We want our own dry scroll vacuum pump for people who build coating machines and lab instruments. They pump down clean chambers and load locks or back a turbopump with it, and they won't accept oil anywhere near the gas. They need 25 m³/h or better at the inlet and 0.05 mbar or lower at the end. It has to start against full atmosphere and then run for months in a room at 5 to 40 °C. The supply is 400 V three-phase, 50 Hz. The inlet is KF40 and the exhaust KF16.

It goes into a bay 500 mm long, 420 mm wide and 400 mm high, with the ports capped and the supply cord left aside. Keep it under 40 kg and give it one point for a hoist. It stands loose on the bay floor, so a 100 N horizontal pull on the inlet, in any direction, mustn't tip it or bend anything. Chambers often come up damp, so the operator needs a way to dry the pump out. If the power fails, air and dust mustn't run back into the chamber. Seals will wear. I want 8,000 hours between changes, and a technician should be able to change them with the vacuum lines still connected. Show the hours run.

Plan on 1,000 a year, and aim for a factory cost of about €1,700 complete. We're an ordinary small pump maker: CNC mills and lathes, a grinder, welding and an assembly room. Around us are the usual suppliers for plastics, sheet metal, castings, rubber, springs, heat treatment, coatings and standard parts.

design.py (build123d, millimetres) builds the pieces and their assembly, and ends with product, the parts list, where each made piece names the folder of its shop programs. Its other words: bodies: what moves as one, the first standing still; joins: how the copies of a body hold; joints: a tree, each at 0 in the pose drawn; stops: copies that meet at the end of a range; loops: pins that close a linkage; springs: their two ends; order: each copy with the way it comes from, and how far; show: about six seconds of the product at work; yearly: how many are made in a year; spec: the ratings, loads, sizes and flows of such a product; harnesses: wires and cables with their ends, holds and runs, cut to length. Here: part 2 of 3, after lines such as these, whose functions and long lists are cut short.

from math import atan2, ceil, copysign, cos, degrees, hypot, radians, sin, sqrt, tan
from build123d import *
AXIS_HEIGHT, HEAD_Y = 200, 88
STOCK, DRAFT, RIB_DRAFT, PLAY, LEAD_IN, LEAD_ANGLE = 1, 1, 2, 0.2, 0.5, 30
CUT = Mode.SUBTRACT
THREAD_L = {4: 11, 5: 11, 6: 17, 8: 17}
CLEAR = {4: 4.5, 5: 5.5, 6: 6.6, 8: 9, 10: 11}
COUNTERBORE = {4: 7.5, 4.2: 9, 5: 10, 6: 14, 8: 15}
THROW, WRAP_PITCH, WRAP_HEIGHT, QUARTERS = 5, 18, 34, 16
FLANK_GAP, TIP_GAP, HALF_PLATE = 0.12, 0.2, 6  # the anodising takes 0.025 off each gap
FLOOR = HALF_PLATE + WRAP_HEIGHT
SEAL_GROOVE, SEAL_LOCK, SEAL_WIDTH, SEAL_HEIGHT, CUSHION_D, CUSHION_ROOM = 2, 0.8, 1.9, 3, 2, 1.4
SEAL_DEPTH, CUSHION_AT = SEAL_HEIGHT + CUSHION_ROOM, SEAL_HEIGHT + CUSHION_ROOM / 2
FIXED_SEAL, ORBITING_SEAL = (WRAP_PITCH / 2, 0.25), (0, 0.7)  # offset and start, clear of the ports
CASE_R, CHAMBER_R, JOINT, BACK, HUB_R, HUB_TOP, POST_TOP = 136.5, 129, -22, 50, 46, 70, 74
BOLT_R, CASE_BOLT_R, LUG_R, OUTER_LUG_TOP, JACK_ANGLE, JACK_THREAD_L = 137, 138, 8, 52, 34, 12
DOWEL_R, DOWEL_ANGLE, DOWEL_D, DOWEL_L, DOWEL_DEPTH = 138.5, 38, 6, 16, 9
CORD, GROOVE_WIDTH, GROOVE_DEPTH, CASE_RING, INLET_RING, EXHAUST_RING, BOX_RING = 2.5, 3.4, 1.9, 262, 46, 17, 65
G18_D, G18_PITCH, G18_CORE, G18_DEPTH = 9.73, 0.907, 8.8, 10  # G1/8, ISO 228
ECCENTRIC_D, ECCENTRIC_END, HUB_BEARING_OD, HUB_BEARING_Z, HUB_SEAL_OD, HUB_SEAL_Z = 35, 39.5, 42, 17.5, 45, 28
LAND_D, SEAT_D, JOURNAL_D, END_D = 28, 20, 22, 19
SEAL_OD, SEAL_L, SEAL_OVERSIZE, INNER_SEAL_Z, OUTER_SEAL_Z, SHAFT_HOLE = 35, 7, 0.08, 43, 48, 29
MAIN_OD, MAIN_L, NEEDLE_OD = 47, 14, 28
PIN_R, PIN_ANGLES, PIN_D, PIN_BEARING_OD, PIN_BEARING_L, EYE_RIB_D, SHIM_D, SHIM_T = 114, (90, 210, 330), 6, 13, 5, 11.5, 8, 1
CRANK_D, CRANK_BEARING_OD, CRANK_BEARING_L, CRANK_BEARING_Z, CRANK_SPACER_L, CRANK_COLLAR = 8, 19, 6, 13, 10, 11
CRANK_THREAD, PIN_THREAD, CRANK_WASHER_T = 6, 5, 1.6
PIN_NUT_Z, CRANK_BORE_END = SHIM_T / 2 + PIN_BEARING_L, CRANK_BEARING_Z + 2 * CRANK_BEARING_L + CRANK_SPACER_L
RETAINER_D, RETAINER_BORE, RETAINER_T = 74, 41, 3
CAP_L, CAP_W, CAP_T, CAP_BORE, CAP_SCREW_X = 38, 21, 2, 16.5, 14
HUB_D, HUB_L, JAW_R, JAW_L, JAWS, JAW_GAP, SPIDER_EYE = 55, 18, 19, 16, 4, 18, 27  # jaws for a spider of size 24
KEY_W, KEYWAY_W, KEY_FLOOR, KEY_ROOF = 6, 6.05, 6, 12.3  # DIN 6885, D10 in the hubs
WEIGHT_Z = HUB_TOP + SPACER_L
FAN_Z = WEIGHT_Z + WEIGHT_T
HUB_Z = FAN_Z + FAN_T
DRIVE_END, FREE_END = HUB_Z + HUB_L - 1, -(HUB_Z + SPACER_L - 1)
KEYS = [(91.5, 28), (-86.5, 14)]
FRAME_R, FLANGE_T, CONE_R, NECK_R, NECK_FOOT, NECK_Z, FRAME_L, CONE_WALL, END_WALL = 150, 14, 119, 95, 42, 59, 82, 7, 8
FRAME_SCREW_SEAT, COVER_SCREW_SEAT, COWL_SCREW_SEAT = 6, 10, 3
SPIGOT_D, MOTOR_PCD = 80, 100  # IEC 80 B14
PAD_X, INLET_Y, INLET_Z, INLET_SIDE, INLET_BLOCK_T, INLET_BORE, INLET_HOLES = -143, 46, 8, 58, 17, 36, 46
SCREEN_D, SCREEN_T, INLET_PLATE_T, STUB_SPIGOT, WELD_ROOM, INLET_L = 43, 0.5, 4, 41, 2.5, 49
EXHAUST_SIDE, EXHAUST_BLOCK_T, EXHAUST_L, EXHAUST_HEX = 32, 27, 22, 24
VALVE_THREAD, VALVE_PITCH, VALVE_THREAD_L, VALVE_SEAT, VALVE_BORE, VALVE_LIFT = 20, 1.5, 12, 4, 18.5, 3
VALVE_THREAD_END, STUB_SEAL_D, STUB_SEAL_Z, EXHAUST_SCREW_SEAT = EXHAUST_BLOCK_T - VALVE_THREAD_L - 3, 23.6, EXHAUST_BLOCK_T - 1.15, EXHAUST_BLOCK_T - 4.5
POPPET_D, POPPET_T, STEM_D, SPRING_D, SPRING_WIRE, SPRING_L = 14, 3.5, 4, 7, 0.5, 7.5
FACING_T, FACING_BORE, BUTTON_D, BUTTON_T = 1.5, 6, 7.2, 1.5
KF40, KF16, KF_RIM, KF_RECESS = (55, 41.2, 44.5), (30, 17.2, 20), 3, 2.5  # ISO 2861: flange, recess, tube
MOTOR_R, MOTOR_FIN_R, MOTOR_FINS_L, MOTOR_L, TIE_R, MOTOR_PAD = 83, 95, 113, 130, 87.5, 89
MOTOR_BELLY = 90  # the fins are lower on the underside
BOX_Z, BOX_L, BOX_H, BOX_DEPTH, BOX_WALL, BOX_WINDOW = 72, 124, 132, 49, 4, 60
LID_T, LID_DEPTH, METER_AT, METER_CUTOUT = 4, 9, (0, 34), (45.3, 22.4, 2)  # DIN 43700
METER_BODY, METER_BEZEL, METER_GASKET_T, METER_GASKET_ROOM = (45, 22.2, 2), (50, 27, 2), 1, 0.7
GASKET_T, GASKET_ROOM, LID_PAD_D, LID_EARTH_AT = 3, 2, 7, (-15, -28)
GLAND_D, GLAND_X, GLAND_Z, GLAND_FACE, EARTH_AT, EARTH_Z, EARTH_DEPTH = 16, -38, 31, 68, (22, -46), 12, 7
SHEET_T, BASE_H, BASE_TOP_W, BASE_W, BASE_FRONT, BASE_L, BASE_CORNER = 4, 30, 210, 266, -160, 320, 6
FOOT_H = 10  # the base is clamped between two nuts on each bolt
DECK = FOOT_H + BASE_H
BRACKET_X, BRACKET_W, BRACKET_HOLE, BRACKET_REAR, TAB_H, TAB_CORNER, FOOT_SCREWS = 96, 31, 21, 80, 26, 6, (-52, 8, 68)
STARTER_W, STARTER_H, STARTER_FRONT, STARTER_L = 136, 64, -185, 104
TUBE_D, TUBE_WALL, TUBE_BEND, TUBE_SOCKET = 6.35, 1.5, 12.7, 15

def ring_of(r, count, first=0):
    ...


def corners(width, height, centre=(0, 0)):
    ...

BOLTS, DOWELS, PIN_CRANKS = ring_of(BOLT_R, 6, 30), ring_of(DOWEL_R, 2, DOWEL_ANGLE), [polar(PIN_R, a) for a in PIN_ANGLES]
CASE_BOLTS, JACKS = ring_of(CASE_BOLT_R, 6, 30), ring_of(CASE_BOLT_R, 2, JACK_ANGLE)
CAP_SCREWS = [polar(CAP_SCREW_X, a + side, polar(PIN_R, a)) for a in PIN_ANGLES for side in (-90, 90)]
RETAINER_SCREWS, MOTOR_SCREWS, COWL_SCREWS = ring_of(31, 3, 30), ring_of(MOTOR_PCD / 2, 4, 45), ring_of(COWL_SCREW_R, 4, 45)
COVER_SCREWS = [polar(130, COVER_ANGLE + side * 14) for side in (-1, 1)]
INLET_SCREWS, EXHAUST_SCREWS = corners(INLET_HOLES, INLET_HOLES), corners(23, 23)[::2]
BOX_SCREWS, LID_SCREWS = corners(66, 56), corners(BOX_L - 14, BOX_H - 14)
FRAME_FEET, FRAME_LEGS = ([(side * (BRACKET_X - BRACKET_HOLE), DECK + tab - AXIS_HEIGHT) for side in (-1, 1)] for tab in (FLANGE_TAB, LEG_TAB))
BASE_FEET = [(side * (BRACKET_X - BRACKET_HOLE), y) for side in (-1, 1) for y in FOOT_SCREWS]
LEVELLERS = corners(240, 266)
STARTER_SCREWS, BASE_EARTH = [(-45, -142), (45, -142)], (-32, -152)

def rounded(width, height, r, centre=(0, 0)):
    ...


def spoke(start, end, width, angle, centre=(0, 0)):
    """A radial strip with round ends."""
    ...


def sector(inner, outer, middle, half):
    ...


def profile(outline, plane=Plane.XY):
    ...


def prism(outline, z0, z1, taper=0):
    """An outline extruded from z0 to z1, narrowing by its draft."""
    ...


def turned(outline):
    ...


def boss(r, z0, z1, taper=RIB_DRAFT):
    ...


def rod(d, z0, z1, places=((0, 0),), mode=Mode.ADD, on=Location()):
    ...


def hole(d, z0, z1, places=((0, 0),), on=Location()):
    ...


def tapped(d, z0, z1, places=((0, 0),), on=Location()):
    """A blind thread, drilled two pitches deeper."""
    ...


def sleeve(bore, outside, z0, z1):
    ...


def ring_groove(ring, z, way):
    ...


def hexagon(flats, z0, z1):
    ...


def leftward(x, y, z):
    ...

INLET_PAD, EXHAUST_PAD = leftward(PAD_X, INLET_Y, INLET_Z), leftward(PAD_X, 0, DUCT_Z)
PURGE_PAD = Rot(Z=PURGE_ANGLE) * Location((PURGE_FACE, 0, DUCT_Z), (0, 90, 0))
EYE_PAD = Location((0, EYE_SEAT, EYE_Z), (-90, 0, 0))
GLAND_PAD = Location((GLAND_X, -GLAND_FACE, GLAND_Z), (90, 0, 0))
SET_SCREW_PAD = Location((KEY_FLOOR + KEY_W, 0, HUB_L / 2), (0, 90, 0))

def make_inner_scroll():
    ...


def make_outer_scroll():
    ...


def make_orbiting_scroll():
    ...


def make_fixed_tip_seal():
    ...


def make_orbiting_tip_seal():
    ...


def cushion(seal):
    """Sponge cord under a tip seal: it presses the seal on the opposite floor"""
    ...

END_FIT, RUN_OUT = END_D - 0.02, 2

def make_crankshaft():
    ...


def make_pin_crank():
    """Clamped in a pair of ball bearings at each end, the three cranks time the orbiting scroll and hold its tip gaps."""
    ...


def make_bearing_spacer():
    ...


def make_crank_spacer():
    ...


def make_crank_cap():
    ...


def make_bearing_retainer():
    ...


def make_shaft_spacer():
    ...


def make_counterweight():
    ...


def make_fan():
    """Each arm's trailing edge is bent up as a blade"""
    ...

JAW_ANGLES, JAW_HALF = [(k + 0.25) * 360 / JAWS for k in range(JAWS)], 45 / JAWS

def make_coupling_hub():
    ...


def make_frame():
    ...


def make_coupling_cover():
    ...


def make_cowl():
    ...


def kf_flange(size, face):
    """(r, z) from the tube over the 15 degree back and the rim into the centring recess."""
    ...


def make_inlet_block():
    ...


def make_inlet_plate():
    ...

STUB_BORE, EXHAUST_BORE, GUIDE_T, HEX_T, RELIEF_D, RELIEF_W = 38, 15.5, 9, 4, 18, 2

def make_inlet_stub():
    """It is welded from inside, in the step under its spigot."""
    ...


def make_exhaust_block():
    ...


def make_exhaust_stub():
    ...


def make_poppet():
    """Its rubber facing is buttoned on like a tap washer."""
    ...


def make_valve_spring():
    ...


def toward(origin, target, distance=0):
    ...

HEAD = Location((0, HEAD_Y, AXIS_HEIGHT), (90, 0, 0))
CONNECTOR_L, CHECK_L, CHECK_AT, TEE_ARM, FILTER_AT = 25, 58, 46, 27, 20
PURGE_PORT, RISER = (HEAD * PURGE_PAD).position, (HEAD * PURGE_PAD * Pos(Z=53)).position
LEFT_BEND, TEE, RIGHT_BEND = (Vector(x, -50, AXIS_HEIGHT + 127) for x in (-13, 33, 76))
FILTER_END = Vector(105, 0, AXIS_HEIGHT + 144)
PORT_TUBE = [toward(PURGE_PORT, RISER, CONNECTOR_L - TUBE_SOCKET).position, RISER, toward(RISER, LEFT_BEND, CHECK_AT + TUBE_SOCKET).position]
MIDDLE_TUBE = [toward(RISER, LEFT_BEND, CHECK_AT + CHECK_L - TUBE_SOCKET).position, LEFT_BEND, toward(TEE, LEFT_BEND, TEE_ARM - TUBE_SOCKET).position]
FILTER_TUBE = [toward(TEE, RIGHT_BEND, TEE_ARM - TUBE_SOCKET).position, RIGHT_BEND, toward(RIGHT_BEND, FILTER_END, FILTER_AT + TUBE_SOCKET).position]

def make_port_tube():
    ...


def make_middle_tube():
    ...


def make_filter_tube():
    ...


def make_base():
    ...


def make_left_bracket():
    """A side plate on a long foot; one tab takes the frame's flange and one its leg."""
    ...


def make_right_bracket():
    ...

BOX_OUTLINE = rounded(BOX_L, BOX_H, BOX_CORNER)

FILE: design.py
def box_room():
    with BuildPart() as room:
        add(prism(rounded(BOX_L - 2 * BOX_WALL, BOX_H - 2 * BOX_WALL, 3), BOX_DEPTH + STOCK, BOX_WALL, DRAFT))
        fillet(room.edges().group_by(Axis.Z)[0], 2)
        add([prism(rounded(20, 20, 6, c), 0, BOX_DEPTH + STOCK, DRAFT) for c in corners(BOX_L - 6, BOX_H - 6)], mode=CUT)
        add(Pos(EARTH_AT) * boss(6, 0, EARTH_Z + STOCK), mode=CUT)
    return room.part


def terminal_box_casting():
    with BuildPart() as box:
        add(prism(BOX_OUTLINE, BOX_DEPTH + STOCK, -STOCK, DRAFT))
        fillet(box.edges().group_by(Axis.Z)[0], 2.5)
        add(prism(rounded(28, 6, 1.5, (GLAND_X, 1.5 - GLAND_FACE)), BOX_DEPTH + STOCK, GLAND_Z - 14, DRAFT))
        add(box_room(), mode=CUT)
        add(boss(BOX_WINDOW / 2, -STOCK, BOX_WALL, 3), mode=CUT)
    return box.part


def make_terminal_box():
    with BuildPart() as box:
        add(terminal_box_casting())
        rod(400, 0, BOX_DEPTH, mode=Mode.INTERSECT)
        hole(CLEAR[4], 0, BOX_WALL, BOX_SCREWS)
        ring_groove(BOX_RING, 0, 1)  # the bare face round it earths the box to the motor
        tapped(4, BOX_DEPTH, BOX_DEPTH - THREAD_L[4], LID_SCREWS)
        hole(COUNTERBORE[6], EARTH_Z, BOX_DEPTH, [EARTH_AT])
        tapped(4, EARTH_Z, EARTH_Z - EARTH_DEPTH, [EARTH_AT])
        hole(60, 0, 5, on=GLAND_PAD)
        hole(GLAND_D, 0, -10, on=GLAND_PAD)
    return box.part


def cross(width, height, notch):
    """A rectangle with its corners notched round the lid screws."""
    x, y = width / 2, height / 2
    quarter = [(x, y - notch), (x - notch + 4, y - notch), (x - notch, y - notch + 4), (x - notch, y)]
    half = quarter + [(-a, b) for a, b in reversed(quarter)]
    return half + [(-a, -b) for a, b in half]


GASKET_OPENING = cross(BOX_L - 2 * BOX_WALL - 2, BOX_H - 2 * BOX_WALL - 2, 9.5)


def lid_room():
    return prism(cross(BOX_L - 2 * BOX_WALL - 2, BOX_H - 2 * BOX_WALL - 2, 12), 0, LID_DEPTH - LID_T, 3)


def box_lid_casting():
    with BuildPart() as lid:
        add(prism(rounded(BOX_L + 2, BOX_H + 2, 4), 0, LID_T, 3))
        add(prism(cross(BOX_L, BOX_H, 13), LID_T, LID_DEPTH, 5))
        add(lid_room(), mode=CUT)
        add([Pos(at) * boss(LID_PAD_D / 2, 0, -GASKET_ROOM - STOCK) for at in LID_SCREWS])  # stops for the gasket
        add(Pos(LID_EARTH_AT) * boss(6.5, LID_DEPTH - LID_T, -GASKET_ROOM - STOCK))
        add(prism(rounded(METER_CUTOUT[0] - 2 * STOCK, METER_CUTOUT[1] - 2 * STOCK, 2, METER_AT), LID_DEPTH, 0, RIB_DRAFT), mode=CUT)
    return lid.part


def make_box_lid():
    with BuildPart() as lid:
        add(box_lid_casting())
        rod(400, -GASKET_ROOM, LID_DEPTH, mode=Mode.INTERSECT)
        hole(CLEAR[4], -GASKET_ROOM, LID_DEPTH, LID_SCREWS)
        add(prism(rounded(*METER_CUTOUT, METER_AT), 0, LID_DEPTH), mode=CUT)
        tapped(4, -GASKET_ROOM, EARTH_DEPTH - GASKET_ROOM, [LID_EARTH_AT])
    return lid.part


def make_lid_gasket():
    with BuildPart() as gasket:
        add(prism(BOX_OUTLINE, 0, GASKET_T))
        add(prism(GASKET_OPENING, 0, GASKET_T), mode=CUT)
        hole(LID_PAD_D + PLAY, 0, GASKET_T, LID_SCREWS)
    return gasket.part


# Bought units
PLATE_SEAT = Rot(Z=120) * Location((MOTOR_FIN_R, 0, 57), (0, 90, 0))
BOARD_W, BOARD_H, BOARD_TOP, MOTOR_EARTH_AT, MOTOR_EARTH_Z = 44, 22, 22, (-13, -20), 8


def make_motor():
    with BuildPart() as motor:
        add(turned([(0, -3), (SPIGOT_D / 2, -3), (SPIGOT_D / 2, 0), (MOTOR_R + 2, 0), (MOTOR_R + 2, 5), (MOTOR_R, 6), (MOTOR_R, MOTOR_FINS_L),
                    (MOTOR_R + 2, MOTOR_FINS_L), (MOTOR_R + 1, MOTOR_L - 1), (MOTOR_R, MOTOR_L), (0, MOTOR_L)]))
        fin = prism([(MOTOR_R - 1, -1.6), (MOTOR_FIN_R, -0.9), (MOTOR_FIN_R, 0.9), (MOTOR_R - 1, 1.6)], 6, MOTOR_FINS_L)
        add([fin.rotate(Axis.Z, a) for a in range(-150, 151, 10)])
        split(bisect_by=Plane.ZX.offset(-MOTOR_BELLY))
        add(prism(corners(20, 76, (10 - MOTOR_PAD, 0)), BOX_Z - 41, BOX_Z + 41))
        for x in (13.3 * k for k in range(-6, 7)):  # ribs of the end shield
            y = sqrt(MOTOR_R**2 - (abs(x) + 1.2) ** 2)
            extrude(profile([(-y, MOTOR_L), (y, MOTOR_L), (y - 5, MOTOR_L + 6, 6.5), (5 - y, MOTOR_L + 6), (-y, MOTOR_L, 6.5)], Plane.YZ.offset(x)), 1.2, both=True)
        rod(13, MOTOR_FINS_L - 14, MOTOR_L - 4, ring_of(TIE_R, 4, 45))
        rod(8.5, MOTOR_L - 4, MOTOR_L + 1, ring_of(TIE_R, 4, 45))
        add([Pos(c) * prism(ring_of(2.3, 6), MOTOR_L - 2, MOTOR_L + 1) for c in ring_of(TIE_R, 4, 45)], mode=CUT)
        pad = leftward(-MOTOR_PAD, 0, BOX_Z)
        add(pad * prism(rounded(BOARD_W, BOARD_H, 2), 0, BOARD_TOP))  # terminal board
        rod(9, 0, MOTOR_EARTH_Z, [MOTOR_EARTH_AT], on=pad)  # earth terminal
        hole(4, MOTOR_EARTH_Z, 0, [MOTOR_EARTH_AT], pad)
        hole(4, 0, -10, BOX_SCREWS, pad)
        hole(6, 0, 14, MOTOR_SCREWS)
        hole(END_D + 0.1, -3, MOTOR_L - 10)
        hole(30.1, 10, MOTOR_L - 10)
    return motor.part


def make_motor_shaft():
    with BuildPart() as shaft:
        rod(END_FIT, -40, 20)
        rod(30, 10.1, MOTOR_L - 10.1)
        with BuildSketch(Plane.YZ.offset(KEY_FLOOR)):
            with Locations((0, -20)):
                SlotOverall(30, KEY_W, rotation=90)
        extrude(amount=KEY_W)
    return shaft.part


def make_rating_plate():
    with BuildPart() as plate:
        add(prism(rounded(70, 44, 2), 0, 0.6))
        rod(5, 0.6, 1.6, [(-31, 0), (31, 0)])
    return plate.part


SWITCH_W, STARTER_WALL, STARTER_SPLIT, EARTH_BAR_H = 44, 3, 24, 8
CORD_Y, LEAD_Y, CORD_Z, LEAD_Z = -125, HEAD_Y - POST_TOP - FRAME_L - BOX_Z - GLAND_X, DECK + 33, DECK + 25


def starter_block(width, height, y0, y1, r=2, centre=(0, 0)):
    """From y0 to y1 behind the starter's face."""
    return prism(rounded(width, height, r, centre), -y0, -y1)


STARTER = Location((0, STARTER_FRONT, DECK + STARTER_H / 2), (90, 0, 0))
CORD_ENTRY, LEAD_ENTRY = Location((STARTER_W / 2, CORD_Y, CORD_Z), (0, 90, 0)), leftward(-STARTER_W / 2, LEAD_Y, LEAD_Z)


def make_starter():
    with BuildPart() as starter:
        add(starter_block(STARTER_W, STARTER_H, STARTER_SPLIT, STARTER_L))
        add(starter_block(STARTER_W - 4 * STARTER_WALL, STARTER_H - 2 * STARTER_WALL, 0, STARTER_L - STARTER_WALL), mode=CUT)
        add(starter_block(SWITCH_W, 45, STARTER_WALL + 1, STARTER_L - STARTER_WALL, centre=(0, 3)))  # the overload switch
        for entry in (CORD_ENTRY, LEAD_ENTRY):
            hole(16, 0, -8, on=STARTER.inverse() * entry)
        hole(CLEAR[4], DECK, DECK + STARTER_WALL, STARTER_SCREWS, STARTER.inverse())
        hole(12, DECK, DECK + STARTER_WALL, [BASE_EARTH], STARTER.inverse())  # a knock-out round the earth stud
    return starter.part


def make_earth_bar():
    """The enclosure's three-way PE terminal, under the switch."""
    return prism(corners(SWITCH_W, LEAD_Y - CORD_Y + 10, (0, (LEAD_Y + CORD_Y) / 2)), 0, EARTH_BAR_H)


def make_starter_cover():
    with BuildPart() as cover:
        add(starter_block(STARTER_W, STARTER_H, 0, STARTER_SPLIT))
        fillet(cover.edges().group_by(Axis.Z)[-1], 1.5)
        add(starter_block(STARTER_W - 2 * STARTER_WALL, STARTER_H - 2 * STARTER_WALL, STARTER_WALL + 1, STARTER_L), mode=CUT)
        add([starter_block(36, 58, 0, 2, 1, (-5, 0)), starter_block(17, 18, 0, 3, 1, (35, 0))], mode=CUT)
        for x in (-60, 60):  # captive screws
            add(Pos(x, 0) * sleeve(5, 7.5, -2.5, 0), mode=CUT)
            add(prism(corners(6, 1, (x, 0)), -1.5, 0), mode=CUT)
    return cover.part


def make_starter_boot():
    with BuildPart() as boot:
        add(starter_block(36, 58, 0, 2, 1, (-5, 0)))
        add(starter_block(23, 50, -3, 0, 8, (-5, 0)))
        fillet(boot.edges().group_by(Axis.Z)[-1], 2)
        add(starter_block(12, 16, -4, -3, 3, (-5, -11)))  # start button
    return boot.part


def make_stop_button():
    return starter_block(12, 16, -4.5, -3, 3, (-5, 11))


def make_hour_meter():
    with BuildPart() as meter:
        add(prism(rounded(*METER_BEZEL), METER_GASKET_ROOM, 6))
        add(prism(rounded(*METER_BODY), -24, METER_GASKET_ROOM))
        add(prism(corners(30, 7), 5, 6), mode=CUT)
        extrude(profile([(-23.3, -LID_T), (-22.5, -12), (22.5, -12), (23.3, -LID_T)], Plane.XZ), 4, both=True)  # snap barbs
    return meter.part


def make_meter_gasket():
    with BuildPart() as gasket:
        add(prism(rounded(*METER_BEZEL), 0, METER_GASKET_T))
        add(prism(rounded(*METER_BODY), 0, METER_GASKET_T), mode=CUT)
    return gasket.part


def make_gland(cable):
    with BuildPart() as gland:
        add(turned([(0, -8), (8, -8), (8, 6), (9, 6), (9, 17), (5.5, 22, 6), (0, 22)]))
        add([hexagon(19, 0, 4), hexagon(19, 6, 15)])
        hole(cable, -8, 22)
    return gland.part


def make_inlet_screen():
    with BuildPart() as screen:
        with BuildSketch():
            Circle(SCREEN_D / 2)
            with Locations(*[p for p in GridLocations(4, 4, 9, 9).local_locations if p.position.length < 17]):
                Rectangle(3.4, 3.4, mode=CUT)
        extrude(amount=SCREEN_T)
    return screen.part


def make_spider():
    with BuildPart() as spider:
        add(sleeve(SPIDER_EYE, 2 * JAW_R - 1, -1, JAW_GAP - 1))
        add([prism(sector(JAW_R - 2, HUB_D / 2, k * 180 / JAWS, JAW_HALF), 1, JAW_GAP - 3) for k in range(2 * JAWS)])
    return spider.part


def ball_bearing(bore, outside, width):
    race = bore + 0.32 * (outside - bore)
    return sleeve(bore, race, 0, width), sleeve(race + 0.1, outside, 0, width)


def needle_bearing(bore, outside, width):
    wall, r, end = (outside - bore) / 7, outside / 2, width / 2
    cup = turned([(bore / 2 + 0.5, -end), (r, -end), (r, end), (bore / 2 + 0.5, end), (bore / 2 + 0.5, end - wall), (r - wall, end - wall), (r - wall, wall - end), (bore / 2 + 0.5, wall - end)])
    return sleeve(bore, outside - 2 * wall - 0.06, wall + 0.1 - end, end - wall - 0.1), cup


def lip_seal(bore, outside, width):
    """One lip faces the discharge pressure and one the outside air, with grease between them."""
    half = [(1, 0), (0.75, 0), (0.72, 0.35), (0.35, 0.35), (0.15, 0.08), (0, 0.08), (0, 0.2)]
    section = [*half, (0.2, 0.5), *[(a, 1 - b) for a, b in reversed(half)]]
    return turned([((bore + a * (outside + SEAL_OVERSIZE - bore)) / 2, b * width) for a, b in section])


def o_ring(bore, cord):
    return Torus((bore + cord) / 2, cord / 2)


def key(length):
    with BuildPart() as part:
        with BuildSketch():
            SlotOverall(length, KEY_W)
        extrude(amount=KEY_W)
        chamfer(part.edges().filter_by(Plane.XY), 0.3)
    return part.part


def screw(d, length, kind="cap"):
    head, high, socket = {"cap": {4: (7, 4, 3), 5: (8.5, 5, 4), 6: (10, 6, 5), 8: (13, 8, 6)}, "button": {4: (7.6, 2.2, 2.5), 4.2: (8, 3.4, 2.5), 5: (9.5, 2.75, 3), 6: (10.5, 3.3, 4)}}[kind][d]
    crown = [(head / 2, 0.9 * high), (0.45 * head, high)] if kind == "cap" else [(head / 2, 0.15 * high), (0.24 * head, high, 0.6 * head)]
    with BuildPart() as part:
        add(turned([(0, -length), (d / 2 - 0.5, -length), (d / 2, 0.5 - length), (d / 2, 0), (head / 2, 0), *crown, (0, high)]))
        add(prism(ring_of(socket / sqrt(3), 6), 0.45 * high, high), mode=CUT)
    return part.part


def nut(d, flats, high, collar=0):
    with BuildPart() as part:
        add(hexagon(flats, 0, high))
        if collar:
            add(boss(0.47 * flats, high, high + collar, 20))
        hole(d, 0, high + collar)
    return part.part


def make_set_screw():
    with BuildPart() as part:
        rod(5, 0, -10)
        add(prism(ring_of(1.45, 6), 0, -2.5), mode=CUT)
    return part.part


def make_levelling_bolt():
    with BuildPart() as bolt:
        add(hexagon(16, 0, 6.4))
        rod(10, -30, 0)
    return bolt.part


def make_eye_bolt():
    with BuildPart() as bolt:
        add(turned([(0, -13), (4, -13), (4, 0), (10, 0), (10, 2.7), (2.2, 6), (0, 6)]))
        with Locations(Location((0, 0, 18.2), (90, 0, 0))):
            Torus(14, 4)
    return bolt.part


def kf_clamp(size):
    """One of the two jaws, with the hinge at -x and the fork for the swing bolt at +x."""
    r, bore = size[0] / 2, size[2] / 2 + 1.2
    half = lambda at: 4.97 + tan(radians(15)) * (r - at)
    with BuildPart() as clamp:
        rod(2 * r + 15, -8, 8)
        chamfer(clamp.edges().filter_by(GeomType.CIRCLE), 2)
        add([prism(rounded(22, 18, 2, (r + 10, 0)), -7, 7), prism(rounded(14, 22, 5, (-r - 8, 0)), -8, 8)])
        add([prism(corners(12, 24, (-r - 13, 0)), -2, 2), prism(corners(30, 2, (r + 10, 0)), -8, 8)], mode=CUT)
        rod(4, -8.6, 8.6, [(-r - 10.5, -5.5), (-r - 10.5, 5.5)])
        add(turned([(0, -9), (bore, -9), (bore, -half(bore)), (r + 2, -half(r + 2)), (r + 2, half(r + 2)), (bore, half(bore)), (bore, 9), (0, 9)]), mode=CUT)
        extrude(profile(spoke(r + 12.4, r + 30, 5.2, 0), Plane.XZ), 10, both=True, mode=CUT)
        split(bisect_by=Plane.XZ)
    return clamp.part


def make_clamp_bolt():
    with BuildPart() as bolt:
        add(turned([(0, -12), (4.5, -12), (4.5, -9), (2.5, -9), (2.5, 9), (5.5, 9), (4, 17), (2.5, 17), (2.5, 25), (0, 25)]))
        for side in (-1, 1):
            extrude(profile([(3 * side, 10), (12 * side, 15), (13 * side, 21), (9 * side, 23), (3 * side, 16)], Plane.YZ), 1.2, both=True)
    return bolt.part


def kf_ring(size):
    """The 5 mm O-ring is drawn as it sits, squeezed to 3.9"""
    lip = size[1] - 0.2
    with BuildPart() as ring:
        add([sleeve(lip - 1, lip, -4, 4), sleeve(lip - 1, lip + 1, -1.95, 1.95)])
    return ring.part, turned(rounded(5.6, 3.9, 1.56, (lip / 2 + 3.3, 0)))


def kf_blank(size, bore=0):
    flange = [(r, -z) for r, z in kf_flange(size, 0)]
    r, z = flange[0]
    return turned([(bore / 2, z + 0.5), (r, z + 0.5), *flange, (bore / 2, KF_RECESS)])


def tube_end(reach):
    """A compression nut on its neck; the tube's socket ends at reach."""
    with BuildPart() as end:
        rod(11, 0, reach)
        add(hexagon(14.3, reach - 12.7, reach - 2))
        hole(TUBE_D, reach - TUBE_SOCKET, reach)
    return end.part


def make_purge_connector():
    with BuildPart() as connector:
        add([tube_end(CONNECTOR_L), hexagon(16, 0, 7)])
        rod(G18_D, -7, 0)
        add(sleeve(10.4, 14.6, 0, 1.15), mode=CUT)
        hole(4.6, -7, CONNECTOR_L)
    return connector.part


def make_check_valve():
    with BuildPart() as valve:
        add([tube_end(CHECK_L / 2), hexagon(15.9, 7.5, 12)])
        mirror(about=Plane.XY)
        add(hexagon(15.9, -7, 7))
        hole(4.6, -CHECK_L, CHECK_L)
    return valve.part


def make_tee():
    with BuildPart() as tee:
        Box(17, 12.7, 14)
        arm = tube_end(TEE_ARM)
        for turn in (Rot(Y=-90), Rot(), Rot(Y=90)):
            add(turn * arm)
        for turn in (Rot(Y=-90), Rot(), Rot(Y=90)):
            hole(4.6, 0, TEE_ARM, on=turn)
    return tee.part


def make_tee_plug():
    return turned([(0, 0), (TUBE_D / 2, 0), (TUBE_D / 2, TUBE_SOCKET + 2), (1.5, TUBE_SOCKET + 2), (1.5, TUBE_SOCKET), (0, TUBE_SOCKET)])


BALLAST_THREAD, BALLAST_PITCH, BALLAST_OPEN = 8, 1, 720
BALLAST_SEAT = [(2.5, -1), (1.5, 0)]


def make_ballast_valve():
    with BuildPart() as valve:
        add([tube_end(18), hexagon(17, -7, 2)])
        rod(14, -11, -7)
        add(turned([(0, -11), (BALLAST_THREAD / 2, -11), (BALLAST_THREAD / 2, -1), *BALLAST_SEAT, (1.5, 18), (0, 18)]), mode=CUT)
    return valve.part


def make_ballast_screw():
    """Screwed down on its seat, it shuts the purge line; its knob holds the filter."""
    with BuildPart() as spindle:
        add(turned([(0, -24), (4.5, -24), (6, -11.5), (BALLAST_THREAD / 2, -11.5), (BALLAST_THREAD / 2, -4.5), (2.5, -4.5), *BALLAST_SEAT, (0, 0)]))
        hole(3, -24, -1.5)
        hole(2.5, -3, 3, on=leftward(0, 0, -3))
    return spindle.part


def head(z, at=(0, 0), flip=False):
    return HEAD * Pos(*at, z) * Rot(X=180 * flip)


FLIP = Rot(X=180)
ORBIT = (THROW, 0)
PIN_ENDS = [(x + THROW, y) for x, y in PIN_CRANKS]
CRANK_BEARINGS = [head(z, at) for at in PIN_CRANKS for z in (CRANK_BEARING_Z, CRANK_BORE_END - CRANK_BEARING_L)]
PIN_BEARINGS = [head(z, at) for at in PIN_ENDS for z in (SHIM_T / 2, -PIN_NUT_Z)]
BALLAST = toward(RIGHT_BEND, FILTER_END, FILTER_AT + 18) * FLIP
FRAME, MOTOR = head(POST_TOP), head(POST_TOP + FRAME_L)
BOX = MOTOR * leftward(-MOTOR_PAD, 0, BOX_Z)
LID = BOX * Pos(Z=BOX_DEPTH + GASKET_ROOM)
BASE_STUD, BASE_LUG = Pos(*BASE_EARTH, DECK - SHEET_T) * FLIP, Pos(*BASE_EARTH, DECK + 3.2)
EARTH_STUDS = [BOX * Pos(*EARTH_AT, EARTH_Z), LID * Pos(*LID_EARTH_AT, -GASKET_ROOM) * FLIP, BOX * Pos(*MOTOR_EARTH_AT, MOTOR_EARTH_Z)]
INLET, EXHAUST = HEAD * INLET_PAD, HEAD * EXHAUST_PAD
INLET_FACE, EXHAUST_FACE = INLET * Pos(Z=INLET_BLOCK_T + INLET_L), EXHAUST * Pos(Z=EXHAUST_BLOCK_T + EXHAUST_L)
INLET_JOINT, EXHAUST_JOINT = INLET_FACE * Pos(Z=1.95) * Rot(Z=-90), EXHAUST_FACE * Pos(Z=1.95) * Rot(Z=-90)

if __name__ == "__main__":
    main_inner, main_outer = ball_bearing(SEAT_D, MAIN_OD, MAIN_L)
    crank_inner, crank_outer = ball_bearing(CRANK_D, CRANK_BEARING_OD, CRANK_BEARING_L)
    pin_inner, pin_outer = ball_bearing(PIN_D, PIN_BEARING_OD, PIN_BEARING_L)
    hub_needles, hub_cup = needle_bearing(ECCENTRIC_D, HUB_BEARING_OD, 20)
    end_needles, end_cup = needle_bearing(JOURNAL_D, NEEDLE_OD, 16)
    (inlet_ring, inlet_seal), (exhaust_ring, exhaust_seal) = kf_ring(KF40), kf_ring(KF16)
    assembly = Compound(children=[
        Pos(Z=FOOT_H) * make_base(),  # Base-1
        Plane.YZ.location * Pos(0, DECK, -BRACKET_X) * make_left_bracket(),  # Left bracket-1
        Plane.YZ.location * Pos(0, DECK, BRACKET_X) * make_right_bracket(),  # Right bracket-1
        *[Pos(*at, DECK + SHEET_T) * screw(6, 20) for at in BASE_FEET],  # Foot screw
        *[Pos(*at, DECK - SHEET_T) * FLIP * nut(6, 10, 5.2, 1.8) for at in BASE_FEET],  # Foot nut
        *[FRAME * Pos(*at, z + SHEET_T) * screw(8, 16) for z, places in ((FLANGE_T, FRAME_FEET), (FRAME_L, FRAME_LEGS)) for at in places],  # Bracket screw
        *[Pos(*at, 30) * make_levelling_bolt() for at in LEVELLERS],  # Levelling bolt
        *[Pos(*at, FOOT_H + z) * nut(10, 16, 8.4) for z in (SHEET_T + 2, -8.4) for at in LEVELLERS],  # Lock nut
        *[Pos(*at, FOOT_H + SHEET_T) * sleeve(10.5, 20, 0, 2) for at in LEVELLERS],  # Washer
        FRAME * make_frame(),  # Frame-1
        FRAME * make_coupling_cover(),  # Coupling cover-1
        FRAME * make_cowl(),  # Cowl-1
        FRAME * EYE_PAD * make_eye_bolt(),  # Eye bolt-1
        *[FRAME * Pos(*at, FRAME_SCREW_SEAT) * screw(8, 20) for at in BOLTS],  # Frame screw
        *[FRAME * Pos(*at, COVER_SCREW_SEAT) * screw(5, 10) for at in COVER_SCREWS],  # Cover screw
        *[FRAME * Pos(*at, COWL_SCREW_SEAT) * screw(4.2, 16, "button") for at in COWL_SCREWS],  # Cowl screw
        *[FRAME * Pos(*at, FRAME_L - END_WALL) * FLIP * screw(6, 20) for at in MOTOR_SCREWS],  # Motor screw
        HEAD * make_inner_scroll(),  # Inner scroll-1
        HEAD * make_outer_scroll(),  # Outer scroll-1
        head(0, ORBIT) * make_orbiting_scroll(),  # Orbiting scroll-1
        *[head(z) * make_fixed_tip_seal() for z in (HALF_PLATE, -HALF_PLATE - SEAL_HEIGHT)],  # Fixed tip seal
        *[head(z, ORBIT) * make_orbiting_tip_seal() for z in (FLOOR - SEAL_HEIGHT, -FLOOR)],  # Orbiting tip seal
        *[head(side * (HALF_PLATE + CUSHION_AT)) * cushion(FIXED_SEAL) for side in (1, -1)],  # Fixed cushion
        *[head(side * (FLOOR - CUSHION_AT), ORBIT) * cushion(ORBITING_SEAL) for side in (1, -1)],  # Orbiting cushion
        head(JOINT + GROOVE_DEPTH / 2) * o_ring(CASE_RING + CORD - GROOVE_WIDTH, CORD),  # Case O-ring-1
        *[head(-OUTER_LUG_TOP, at, True) * screw(6, 45) for at in CASE_BOLTS],  # Case screw
        *[head(z - DOWEL_L / 2, at) * boss(DOWEL_D / 2, 0, DOWEL_L, 0) for z in (JOINT, POST_TOP) for at in DOWELS],  # Dowel
        HEAD * make_crankshaft(),  # Crankshaft-1
        head(HUB_TOP - MAIN_L) * main_inner,  # Main bearing inner-1
        head(HUB_TOP - MAIN_L) * main_outer,  # Main bearing outer-1
        head(HUB_TOP) * make_bearing_retainer(),  # Bearing retainer-1
        *[head(HUB_TOP + RETAINER_T, at) * screw(5, 12, "button") for at in RETAINER_SCREWS],  # Retainer screw
        head(10 - HUB_TOP) * end_needles,  # End bearing needles-1
        head(10 - HUB_TOP) * end_cup,  # End bearing cup-1
        *[head(side * HUB_BEARING_Z, ORBIT) * hub_needles for side in (1, -1)],  # Hub bearing needles
        *[head(side * HUB_BEARING_Z, ORBIT) * hub_cup for side in (1, -1)],  # Hub bearing cup
        *[head(z, ORBIT) * lip_seal(ECCENTRIC_D, HUB_SEAL_OD, SEAL_L) for z in (HUB_SEAL_Z, -HUB_SEAL_Z - SEAL_L)],  # Hub seal
        head(INNER_SEAL_Z) * lip_seal(LAND_D, SEAL_OD, SEAL_L),  # Inner shaft seal-1
        head(-OUTER_SEAL_Z) * lip_seal(JOURNAL_D, SEAL_OD, SEAL_L),  # Outer shaft seal-1
        *[head(0, at) * make_pin_crank() for at in PIN_CRANKS],  # Pin crank
        *[place * crank_inner for place in CRANK_BEARINGS],  # Crank bearing inner
        *[place * crank_outer for place in CRANK_BEARINGS],  # Crank bearing outer
        *[head(CRANK_BEARING_Z + CRANK_BEARING_L, at) * make_bearing_spacer() for at in PIN_CRANKS],  # Bearing spacer
        *[head(CRANK_BEARING_Z + CRANK_BEARING_L, at) * make_crank_spacer() for at in PIN_CRANKS],  # Crank spacer
        *[head(CRANK_BORE_END, at) * sleeve(6.4, CRANK_COLLAR, 0, CRANK_WASHER_T) for at in PIN_CRANKS],  # Crank washer
        *[head(CRANK_BORE_END + CRANK_WASHER_T, at) * nut(CRANK_THREAD, 10, 5.2) for at in PIN_CRANKS],  # Crank nut
        *[head(CRANK_BEARING_Z - CAP_T, at) * Rot(Z=a - 90) * make_crank_cap() for a, at in zip(PIN_ANGLES, PIN_CRANKS)],  # Crank cap
        *[head(CRANK_BEARING_Z - CAP_T, at, True) * screw(4, 10) for at in CAP_SCREWS],  # Cap screw
        *[place * pin_inner for place in PIN_BEARINGS],  # Pin bearing inner
        *[place * pin_outer for place in PIN_BEARINGS],  # Pin bearing outer
        *[head(z, at) * sleeve(PIN_D, SHIM_D, 0, SHIM_T) for at in PIN_ENDS for z in (PIN_NUT_Z, -SHIM_T / 2)],  # Pin shim
        *[head(-PIN_NUT_Z, at, True) * nut(PIN_THREAD, 8, 4.7) for at in PIN_ENDS],  # Pin nut
        head(KEYS[0][0], (KEY_FLOOR, 0)) * Rot(Y=90) * key(KEYS[0][1]),  # Drive key-1
        head(KEYS[1][0], (KEY_FLOOR, 0)) * Rot(Y=90) * key(KEYS[1][1]),  # Fan key-1
        *[head(z, flip=z < 0) * make_shaft_spacer() for z in (HUB_TOP, -HUB_Z)],  # Shaft spacer
        *[head(z, flip=z < 0) * make_counterweight() for z in (WEIGHT_Z, -WEIGHT_Z)],  # Counterweight
        *[head(z) * make_fan() for z in (FAN_Z, -HUB_Z)],  # Fan
        *[head(z, flip=z < 0) * sleeve(6.6, 22, 0, 2) for z in (DRIVE_END + 1, FREE_END - 1)],  # End washer
        *[head(z, flip=z < 0) * screw(6, 16, "button") for z in (DRIVE_END + 3, FREE_END - 3)],  # End screw
        *[head(HUB_Z + k * (2 * HUB_L + JAW_GAP), flip=k) * make_coupling_hub() for k in (0, 1)],  # Coupling hub
        *[head(HUB_Z + k * (2 * HUB_L + JAW_GAP), flip=k) * SET_SCREW_PAD * Pos(Z=10) * make_set_screw() for k in (0, 1)],  # Set screw
        head(HUB_Z + HUB_L + 1) * make_spider(),  # Spider-1
        INLET * make_inlet_block(),  # Inlet block-1
        INLET * Pos(Z=INLET_BLOCK_T - SCREEN_T) * make_inlet_screen(),  # Inlet screen-1
        INLET * Pos(Z=INLET_BLOCK_T) * make_inlet_plate(),  # Inlet plate-1
        INLET * Pos(Z=INLET_BLOCK_T) * make_inlet_stub(),  # Inlet stub-1
        *[INLET * Pos(Z=z) * o_ring(INLET_RING, CORD) for z in (GROOVE_DEPTH / 2, INLET_BLOCK_T - GROOVE_DEPTH / 2)],  # Inlet O-ring
        *[INLET * Pos(*at, INLET_BLOCK_T + INLET_PLATE_T) * screw(4, 30) for at in INLET_SCREWS],  # Port screw
        INLET_JOINT * inlet_ring,  # Inlet centring ring-1
        INLET_JOINT * inlet_seal,  # Inlet centring seal-1
        INLET_JOINT * Pos(Z=1.95) * kf_blank(KF40),  # Inlet blank-1
        *[INLET_JOINT * Rot(X=turn) * kf_clamp(KF40) for turn in (0, 180)],  # Inlet clamp
        INLET_JOINT * Pos(KF40[0] / 2 + 15, 0) * Rot(X=90) * make_clamp_bolt(),  # Inlet clamp bolt-1
        EXHAUST * make_exhaust_block(),  # Exhaust block-1
        EXHAUST * Pos(Z=EXHAUST_BLOCK_T) * make_exhaust_stub(),  # Exhaust stub-1
        EXHAUST * Pos(Z=VALVE_SEAT) * make_poppet(),  # Poppet-1
        EXHAUST * Pos(Z=VALVE_SEAT) * sleeve(FACING_BORE, POPPET_D, 0, FACING_T),  # Poppet washer-1
        EXHAUST * Pos(Z=VALVE_SEAT + POPPET_T) * make_valve_spring(),  # Valve spring-1
        EXHAUST * Pos(Z=GROOVE_DEPTH / 2) * o_ring(EXHAUST_RING, CORD),  # Exhaust O-ring-1
        EXHAUST * Pos(Z=EXHAUST_BLOCK_T - 0.575) * o_ring(VALVE_THREAD, 1.5),  # Stub O-ring-1
        *[EXHAUST * Pos(*at, EXHAUST_SCREW_SEAT) * screw(4, 30) for at in EXHAUST_SCREWS],  # Port screw
        EXHAUST_JOINT * exhaust_ring,  # Exhaust centring ring-1
        EXHAUST_JOINT * exhaust_seal,  # Exhaust centring seal-1
        EXHAUST_JOINT * Pos(Z=1.95) * kf_blank(KF16, 16),  # Exhaust blank-1
        *[EXHAUST_JOINT * Rot(X=turn) * kf_clamp(KF16) for turn in (0, 180)],  # Exhaust clamp
        EXHAUST_JOINT * Pos(KF16[0] / 2 + 15, 0) * Rot(X=-90) * make_clamp_bolt(),  # Exhaust clamp bolt-1
        HEAD * PURGE_PAD * make_purge_connector(),  # Purge connector-1
        HEAD * PURGE_PAD * Pos(Z=0.575) * o_ring(11, 1.5),  # Purge O-ring-1
        Pos(PORT_TUBE[0]) * make_port_tube(),  # Port tube-1
        toward(RISER, LEFT_BEND, CHECK_AT + CHECK_L / 2) * make_check_valve(),  # Check valve-1
        Pos(MIDDLE_TUBE[0]) * make_middle_tube(),  # Middle tube-1
        Pos(TEE) * Rot(X=80) * make_tee(),  # Tee-1
        Pos(TEE) * Rot(X=80) * Pos(Z=TEE_ARM - TUBE_SOCKET) * make_tee_plug(),  # Tee plug-1
        Pos(FILTER_TUBE[0]) * make_filter_tube(),  # Filter tube-1
        BALLAST * make_ballast_valve(),  # Ballast valve-1
        BALLAST * make_ballast_screw(),  # Ballast screw-1
        MOTOR * make_motor(),  # Motor-1
        MOTOR * make_motor_shaft(),  # Motor shaft-1
        MOTOR * PLATE_SEAT * make_rating_plate(),  # Rating plate-1
        BOX * make_terminal_box(),  # Terminal box-1
        BOX * Pos(Z=GROOVE_DEPTH / 2) * o_ring(BOX_RING, CORD),  # Box O-ring-1
        BOX * Pos(Z=BOX_DEPTH + (GASKET_ROOM - GASKET_T) / 2) * make_lid_gasket(),  # Lid gasket-1
        LID * make_box_lid(),  # Box lid-1
        LID * Pos(*METER_AT, LID_DEPTH) * make_hour_meter(),  # Hour meter-1
        LID * Pos(*METER_AT, LID_DEPTH + (METER_GASKET_ROOM - METER_GASKET_T) / 2) * make_meter_gasket(),  # Meter gasket-1
        *[BOX * Pos(*at, BOX_WALL) * screw(4, 12) for at in BOX_SCREWS],  # Box screw
        *[LID * Pos(*at, LID_T) * screw(4, 12) for at in LID_SCREWS],  # Lid screw
        *[stud * sleeve(4.3, 8, 0, 1) for stud in (*EARTH_STUDS, BASE_STUD)],  # Earth lock washer
        *[stud * Pos(Z=1.8) * screw(4, 8, "button") for stud in EARTH_STUDS],  # Earth screw
        STARTER * make_starter(),  # Starter-1
        Pos(Z=DECK + STARTER_WALL) * make_earth_bar(),  # Earth bar-1
        STARTER * make_starter_cover(),  # Starter cover-1
        STARTER * make_starter_boot(),  # Starter boot-1
        STARTER * make_stop_button(),  # Stop button-1
        *[Pos(*at, DECK - SHEET_T) * FLIP * screw(4, 14) for at in STARTER_SCREWS],  # Starter screw
        *[Pos(*at, DECK + STARTER_WALL) * nut(4, 7, 3.2, 1.8) for at in STARTER_SCREWS],  # Starter nut
        BASE_STUD * Pos(Z=1) * screw(4, 16),  # Earth stud-1
        Pos(*BASE_EARTH, DECK) * nut(4, 7, 3.2),  # Earth nut-1
        BASE_LUG * Pos(Z=0.8) * nut(4, 7, 3.2, 1.8),  # Earth lock nut-1
        *[place * make_gland(7) for place in (CORD_ENTRY, LEAD_ENTRY, BOX * GLAND_PAD)],  # Gland
    ])


def copies(name, last, first=1):
    return [f"{name}-{k}" for k in range(first, last + 1)]


def put(names, way, travel, **more):
    return {"put": [names] if isinstance(names, str) else names, "from": list(way), "travel": travel, **more}


def bought(name, material, finish, grams, **more):
    return {"bought": name, "material": material, "finish": finish, "grams": grams, **more}


def thread(male, d, pitch, z0, z1, on=Location()):
    return {"male": male, "d": d, "pitch": pitch, "from": point(on, z=z0), "to": point(on, z=z1)}


def point(place, x=0, y=0, z=0):
    return [round(v, 3) for v in (place * Pos(x, y, z)).position]


UP, DOWN, LEFT, RIGHT, FRONT, REAR = (0, 0, 1), (0, 0, -1), (-1, 0, 0), (1, 0, 0), (0, -1, 0), (0, 1, 0)
OUTWARD, ALONG_CHECK, ALONG_FILTER = ((b - a).normalized() for a, b in ((PURGE_PORT, RISER), (RISER, LEFT_BEND), (RIGHT_BEND, FILTER_END)))
WHITE, BLACK, HARD_COAT = "#e6e4d8 paint", "#19191b anodised aluminium", "#26241f anodised aluminium"
CAST, WROUGHT, STAINLESS, STEEL, CRANK_STEEL = "aluminium A356", "aluminium 6061-T6", "stainless steel 304", "mild steel S235", "case-hardening steel 16MnCr5"

MADE = {
    "Base": (STEEL, WHITE), "Left bracket": ("structural steel S355", WHITE), "Right bracket": ("structural steel S355", WHITE),
    "Frame": (CAST, WHITE), "Coupling cover": (CAST, WHITE), "Cowl": ("PC-ABS", "#e6e4d8 plastic"),
    "Inner scroll": (CAST, HARD_COAT), "Outer scroll": (CAST, HARD_COAT), "Orbiting scroll": (CAST, HARD_COAT),
    "Fixed tip seal": ("PTFE", "#c9a36a plastic"), "Orbiting tip seal": ("PTFE", "#c9a36a plastic"),  # PTFE filled with 15% polyimide
    "Crankshaft": (CRANK_STEEL, "bright steel"), "Pin crank": ("alloy steel 42CrMo4", "bright steel"),
    "Bearing spacer": (WROUGHT, "aluminium"), "Crank spacer": (WROUGHT, "aluminium"), "Crank cap": (STAINLESS, "stainless"),
    "Bearing retainer": (STAINLESS, "stainless"), "Shaft spacer": ("free-cutting steel 11SMnPb30", "blackened steel"), "Counterweight": (STEEL, "blackened steel"),
    "Fan": ("aluminium 5052-H32", "aluminium"), "Coupling hub": (WROUGHT, "aluminium"),
    "Inlet block": (WROUGHT, BLACK), "Inlet plate": (STAINLESS, "stainless"), "Inlet stub": (STAINLESS, "stainless"),
    "Exhaust block": (WROUGHT, BLACK), "Exhaust stub": (STAINLESS, "stainless"), "Poppet": ("PTFE", "white plastic"), "Valve spring": (STAINLESS, "stainless"),
    "Port tube": ("stainless steel 316L", "stainless"), "Middle tube": ("stainless steel 316L", "stainless"), "Filter tube": ("stainless steel 316L", "stainless"),
    "Terminal box": (CAST, WHITE), "Box lid": (CAST, WHITE), "Lid gasket": ("foam", "#b9b7a8 rubber")}  # closed-cell EPDM
MADE_THREADS = {"Exhaust block": [thread(False, VALVE_THREAD, VALVE_PITCH, EXHAUST_BLOCK_T, VALVE_THREAD_END)], "Exhaust stub": [thread(True, VALVE_THREAD, VALVE_PITCH, -RELIEF_W, -VALVE_THREAD_L)]}
MOTOR_UNIT = "three-phase induction motor IEC 80 B14, 0.75 kW, 1425 rpm, 400 V 1.9 A, cooled by the pump's air"
STARTER_UNIT = "manual motor starter switch in its enclosure with PE terminal, 3 poles, 400 V, overload trip 1.6 to 2.5 A and short-circuit trip"
BALLAST_UNIT = "screw-down vent valve with sintered air filter 40 um, captive screw, 1/4 tube compression end, 10 L/min"
BOUGHT = {
    **{name: {"bought": size, "finish": "bright steel" if size.startswith(("BEARING", "ISO2338")) else "zinc steel"} for name, size in {
        "Foot screw": "ISO4762 M6x20", "Foot nut": "ISO7040 M6", "Bracket screw": "ISO4762 M8x16", "Levelling bolt": "ISO4017 M10x30", "Lock nut": "ISO4032 M10",
        "Washer": "ISO7089 M10", "Frame screw": "ISO4762 M8x20", "Cover screw": "ISO4762 M5x10", "Cowl screw": "TAPPING 4.2x16", "Motor screw": "ISO4762 M6x20",
        "Case screw": "ISO4762 M6x45", "Dowel": "ISO2338 6x16", "Retainer screw": "ISO7380 M5x12", "End screw": "ISO7380 M6x16", "Set screw": "ISO4026 M5x10",
        "Port screw": "ISO4762 M4x30", "Box screw": "ISO4762 M4x12", "Lid screw": "ISO4762 M4x12", "Earth screw": "ISO7380 M4x8", "Starter screw": "ISO4762 M4x14",
        "Starter nut": "ISO10511 M4", "Earth stud": "ISO4762 M4x16", "Earth nut": "ISO4032 M4", "Earth lock nut": "ISO10511 M4",
        "Main bearing inner": "BEARING 6204", "Main bearing outer": "BEARING 6204", "Crank bearing inner": "BEARING 698", "Crank bearing outer": "BEARING 698",
        "Pin bearing inner": "BEARING 686", "Pin bearing outer": "BEARING 686"}.items()},  # sealed on both sides, C3 (the 6204 C4), with PFPE grease
    **{name: {"bought": size, "finish": "stainless"} for name, size in (("Crank nut", "ISO4032 M6"), ("Pin nut", "ISO4032 M5"), ("Cap screw", "ISO4762 M4x10"))},
    **{f"{name} O-ring": {"bought": f"ORING {size}", "material": "rubber FKM"} for name, size in (
        ("Case", "260x2.5"), ("Inlet", "46x2.5"), ("Exhaust", "17x2.5"), ("Stub", "20x1.5"), ("Purge", "11x1.5"), ("Box", "65x2.5"))},  # the case ring is stretched onto its groove's inner wall
    **{f"{name} bearing {part}": bought(f"drawn cup needle bearing {size}, PFPE grease", "bearing steel 100Cr6", "bright steel", grams)
       for name, size, grams in (("Hub", "HK3520, 35 x 42 x 20", 22), ("End", "HK2216 sealed, 22 x 28 x 16", 10)) for part in ("cup", "needles")},
    **{name: bought(f"rotary shaft seal {size}, two opposed PTFE lips in a stainless case, for dry running", "PTFE", "dark grey plastic", grams)
       for name, size, grams in (("Hub seal", "35 x 45 x 7", 12), ("Inner shaft seal", "28 x 35 x 7", 7), ("Outer shaft seal", "22 x 35 x 7", 11))},
    **{f"{port} {part}": bought(name.format(size), material, finish, grams * share) for port, size, share in (("Inlet", "KF40", 1), ("Exhaust", "KF16", 0.4)) for part, name, material, finish, grams in (
        ("centring ring", "centering ring {}, stainless with FKM O-ring", STAINLESS, "stainless", 6), ("centring seal", "centering ring {}, stainless with FKM O-ring", "rubber FKM", "black rubber", 5.5),
        ("clamp", "KF clamp {}, hinged, wing nut", "aluminium", "aluminium", 38))},
    **{f"{port} clamp bolt": bought(f"KF clamp {size}, hinged, wing nut", STAINLESS, "stainless", 13) for port, size in (("Inlet", "KF40"), ("Exhaust", "KF16"))},
    "Inlet blank": bought("KF blank flange KF40, stainless", STAINLESS, "stainless", 55),
    "Exhaust blank": bought("KF bored blank flange KF16, stainless, bore 16", STAINLESS, "stainless", 15),  # open, so that the pump can run
    **{f"{name} cushion": bought("silicone sponge cord 2 mm, cut to length", "foam", "white rubber", 2) for name in ("Fixed", "Orbiting")},
    "Pin shim": bought("shim ring 6 x 8 x 1, stainless", STAINLESS, "stainless", 0.2),  # picked in steps of 0.02: one centres the scroll, one takes up its bearings' play
    "Crank washer": bought("small washer ISO 7092 M6, 6.4 x 11 x 1.6, stainless", STAINLESS, "stainless", 0.8),
    "Poppet washer": bought("flat rubber washer 6 x 14 x 1.5, FKM", "rubber FKM", "black rubber", 0.35),
    "Meter gasket": bought("front gasket for a 45 x 22.2 panel meter, closed-cell foam 1 mm", "foam", "black rubber", 0.1),
    "Drive key": bought("parallel key DIN6885 A 6 x 6 x 28, steel C45", "steel C45", "bright steel", 7.5),
    "Fan key": bought("parallel key DIN6885 A 6 x 6 x 14, steel C45", "steel C45", "bright steel", 3.6),
    "End washer": bought("large washer ISO 7094 M6, 6.6 x 22 x 2", "zinc steel", "zinc steel", 5.4),
    "Earth lock washer": bought("serrated lock washer DIN 6798 A 4.3", "zinc steel", "zinc steel", 0.2),
    "Spider": bought("jaw coupling spider, size 24, 98 Shore A", "polyurethane rubber", "red", 22),
    "Eye bolt": bought("eye bolt DIN580 M8, 140 kg", "forged steel C15E", WHITE, 47, threads=[thread(True, 8, 1.25, 0, -13)]),
    "Inlet screen": bought("wire mesh disc 43 mm, stainless", STAINLESS, "stainless", 3),
    "Purge connector": bought("compression fitting, male connector 1/4 tube to G1/8", "stainless steel 316", "stainless", 30, threads=[thread(True, G18_D, G18_PITCH, 0, -7)]),
    "Check valve": bought("inline check valve, 1/4 tube compression ends, opens at 0.03 bar", "stainless steel 316", "stainless", 68),
    **{name: bought("compression fitting, union tee 1/4 tube, with plug", "stainless steel 316", "stainless", grams) for name, grams in (("Tee", 70), ("Tee plug", 4))},
    "Ballast valve": bought(BALLAST_UNIT, "stainless steel 316", "stainless", 32, threads=[thread(False, BALLAST_THREAD, BALLAST_PITCH, -11, -2)]),
    "Ballast screw": bought(BALLAST_UNIT, "stainless steel 316", "stainless", 10, threads=[thread(True, BALLAST_THREAD, BALLAST_PITCH, -11.5, -4.5)]),
    "Motor": bought(MOTOR_UNIT, "aluminium", WHITE, 10500, threads=[thread(False, 6, 1, 0, 14, Pos(at)) for at in MOTOR_SCREWS] + [thread(False, 4, 0.7, 0, -MOTOR_EARTH_Z, MOTOR.inverse() * EARTH_STUDS[2])]
                    + [thread(False, 4, 0.7, 0, -10, MOTOR.inverse() * BOX * Pos(at)) for at in BOX_SCREWS]),
    "Motor shaft": bought(MOTOR_UNIT, "steel C45", "steel", 400),
    "Rating plate": bought(MOTOR_UNIT, "aluminium", "#77787d paint", 5),
    "Hour meter": bought("hour meter 48 x 24, 400 V 50 Hz 1 W, snap-in", "PC", "black plastic", 40),
    "Starter": bought(STARTER_UNIT, "PC", "#cfc6a8 plastic", 380, threads=[thread(False, 16, 1.5, 0, -6, STARTER.inverse() * entry) for entry in (CORD_ENTRY, LEAD_ENTRY)]),
    "Earth bar": bought(STARTER_UNIT, "brass", "brass", 30),
    "Starter cover": bought(STARTER_UNIT, "PC", "#cfc6a8 plastic", 60),
    "Starter boot": bought(STARTER_UNIT, "PC", "black plastic", 9),
    "Stop button": bought(STARTER_UNIT, "PC", "#a3202c plastic", 1),
    "Gland": bought("nylon gland M16 x 1.5 with dome nut, tightened on 7 mm cable", "pa6", "light grey plastic", 7, threads=[thread(True, 16, 1.5, 0, -8)])}


def rings(name, k):
    return [f"{name} bearing inner-{k}", f"{name} bearing outer-{k}"]


def cartridge(k):
    """A pin crank is built up on the bench, where the press bears on the inner rings."""
    stack = (f"Crank cap-{k}", rings("Crank", 2 * k - 1), [f"Crank spacer-{k}", f"Bearing spacer-{k}"], rings("Crank", 2 * k), f"Crank washer-{k}", f"Crank nut-{k}")
    return [{"group": f"cartridge {k}", "steps": [{"put": [f"Pin crank-{k}"]}, *[put(names, FRONT, 40) for names in stack]]}, put(f"@cartridge {k}", REAR, 80)]


ORBITER_STEPS = [
    {"put": ["Orbiting scroll-1"]},
    *[put([f"Hub bearing cup-{k}", f"Hub bearing needles-{k}"], way, 40) for k, way in ((1, FRONT), (2, REAR))],
    *[put(f"{name}-{k}", way, 15) for k, way in ((1, FRONT), (2, REAR)) for name in ("Hub seal", "Orbiting cushion", "Orbiting tip seal")],
    *[step for k in (2, 4, 6) for step in (put(rings("Pin", k - 1), FRONT, 50), put(f"Pin shim-{k}", REAR, 50), put(rings("Pin", k), REAR, 50))]]
OUTER_STEPS = [{"put": ["Outer scroll-1"]}, put(["End bearing cup-1", "End bearing needles-1"], REAR, 30), put(["Outer shaft seal-1", "Fixed cushion-2"], FRONT, 50), put("Fixed tip seal-2", FRONT, 50)]
HEAD_STEPS = [
    {"put": ["Inner scroll-1"]}, put("Inner shaft seal-1", FRONT, 40), put(rings("Main", 1), FRONT, 30),  # the scroll is warmed to 150 C for its bearing
    put("Bearing retainer-1", FRONT, 20), put(copies("Retainer screw", 3), FRONT, 25), put("Crankshaft-1", REAR, 140),
    *cartridge(1), *cartridge(2), *cartridge(3), put(copies("Cap screw", 6), REAR, 60), put(copies("Pin shim", 6)[::2], REAR, 40),
    put("Fixed cushion-1", REAR, 120), put("Fixed tip seal-1", REAR, 120), {"group": "orbiter", "steps": ORBITER_STEPS}, put("@orbiter", REAR, 150), put(copies("Pin nut", 3), REAR, 40),
    put(["Case O-ring-1", *copies("Dowel", 2)], REAR, 90), {"group": "outer", "steps": OUTER_STEPS}, put("@outer", REAR, 110), put(copies("Case screw", 6), REAR, 70),
    put(["Drive key-1", "Fan key-1"], RIGHT, 30), *[put(f"{name}-2", REAR, 40) for name in ("Counterweight", "Fan", "Shaft spacer", "End washer", "End screw")],
    *[put(f"{name}-1", FRONT, 50) for name in ("Shaft spacer", "Counterweight", "Fan", "Coupling hub", "End washer", "End screw", "Spider")],
    put("Set screw-1", RIGHT, 20), put(copies("Dowel", 4, 3), FRONT, 20)]
PURGE_STEPS = [
    {"put": ["Port tube-1"]}, put("Check valve-1", ALONG_CHECK, 25), put("Middle tube-1", ALONG_CHECK, 25), put(["Tee-1", "Tee plug-1"], RIGHT, 25),
    put("Filter tube-1", RIGHT, 25), put(["Ballast valve-1", "Ballast screw-1"], ALONG_FILTER, 25)]

CORES = [("L1", "brown"), ("L2", "black"), ("L3", "grey"), ("PE", "green-yellow")]
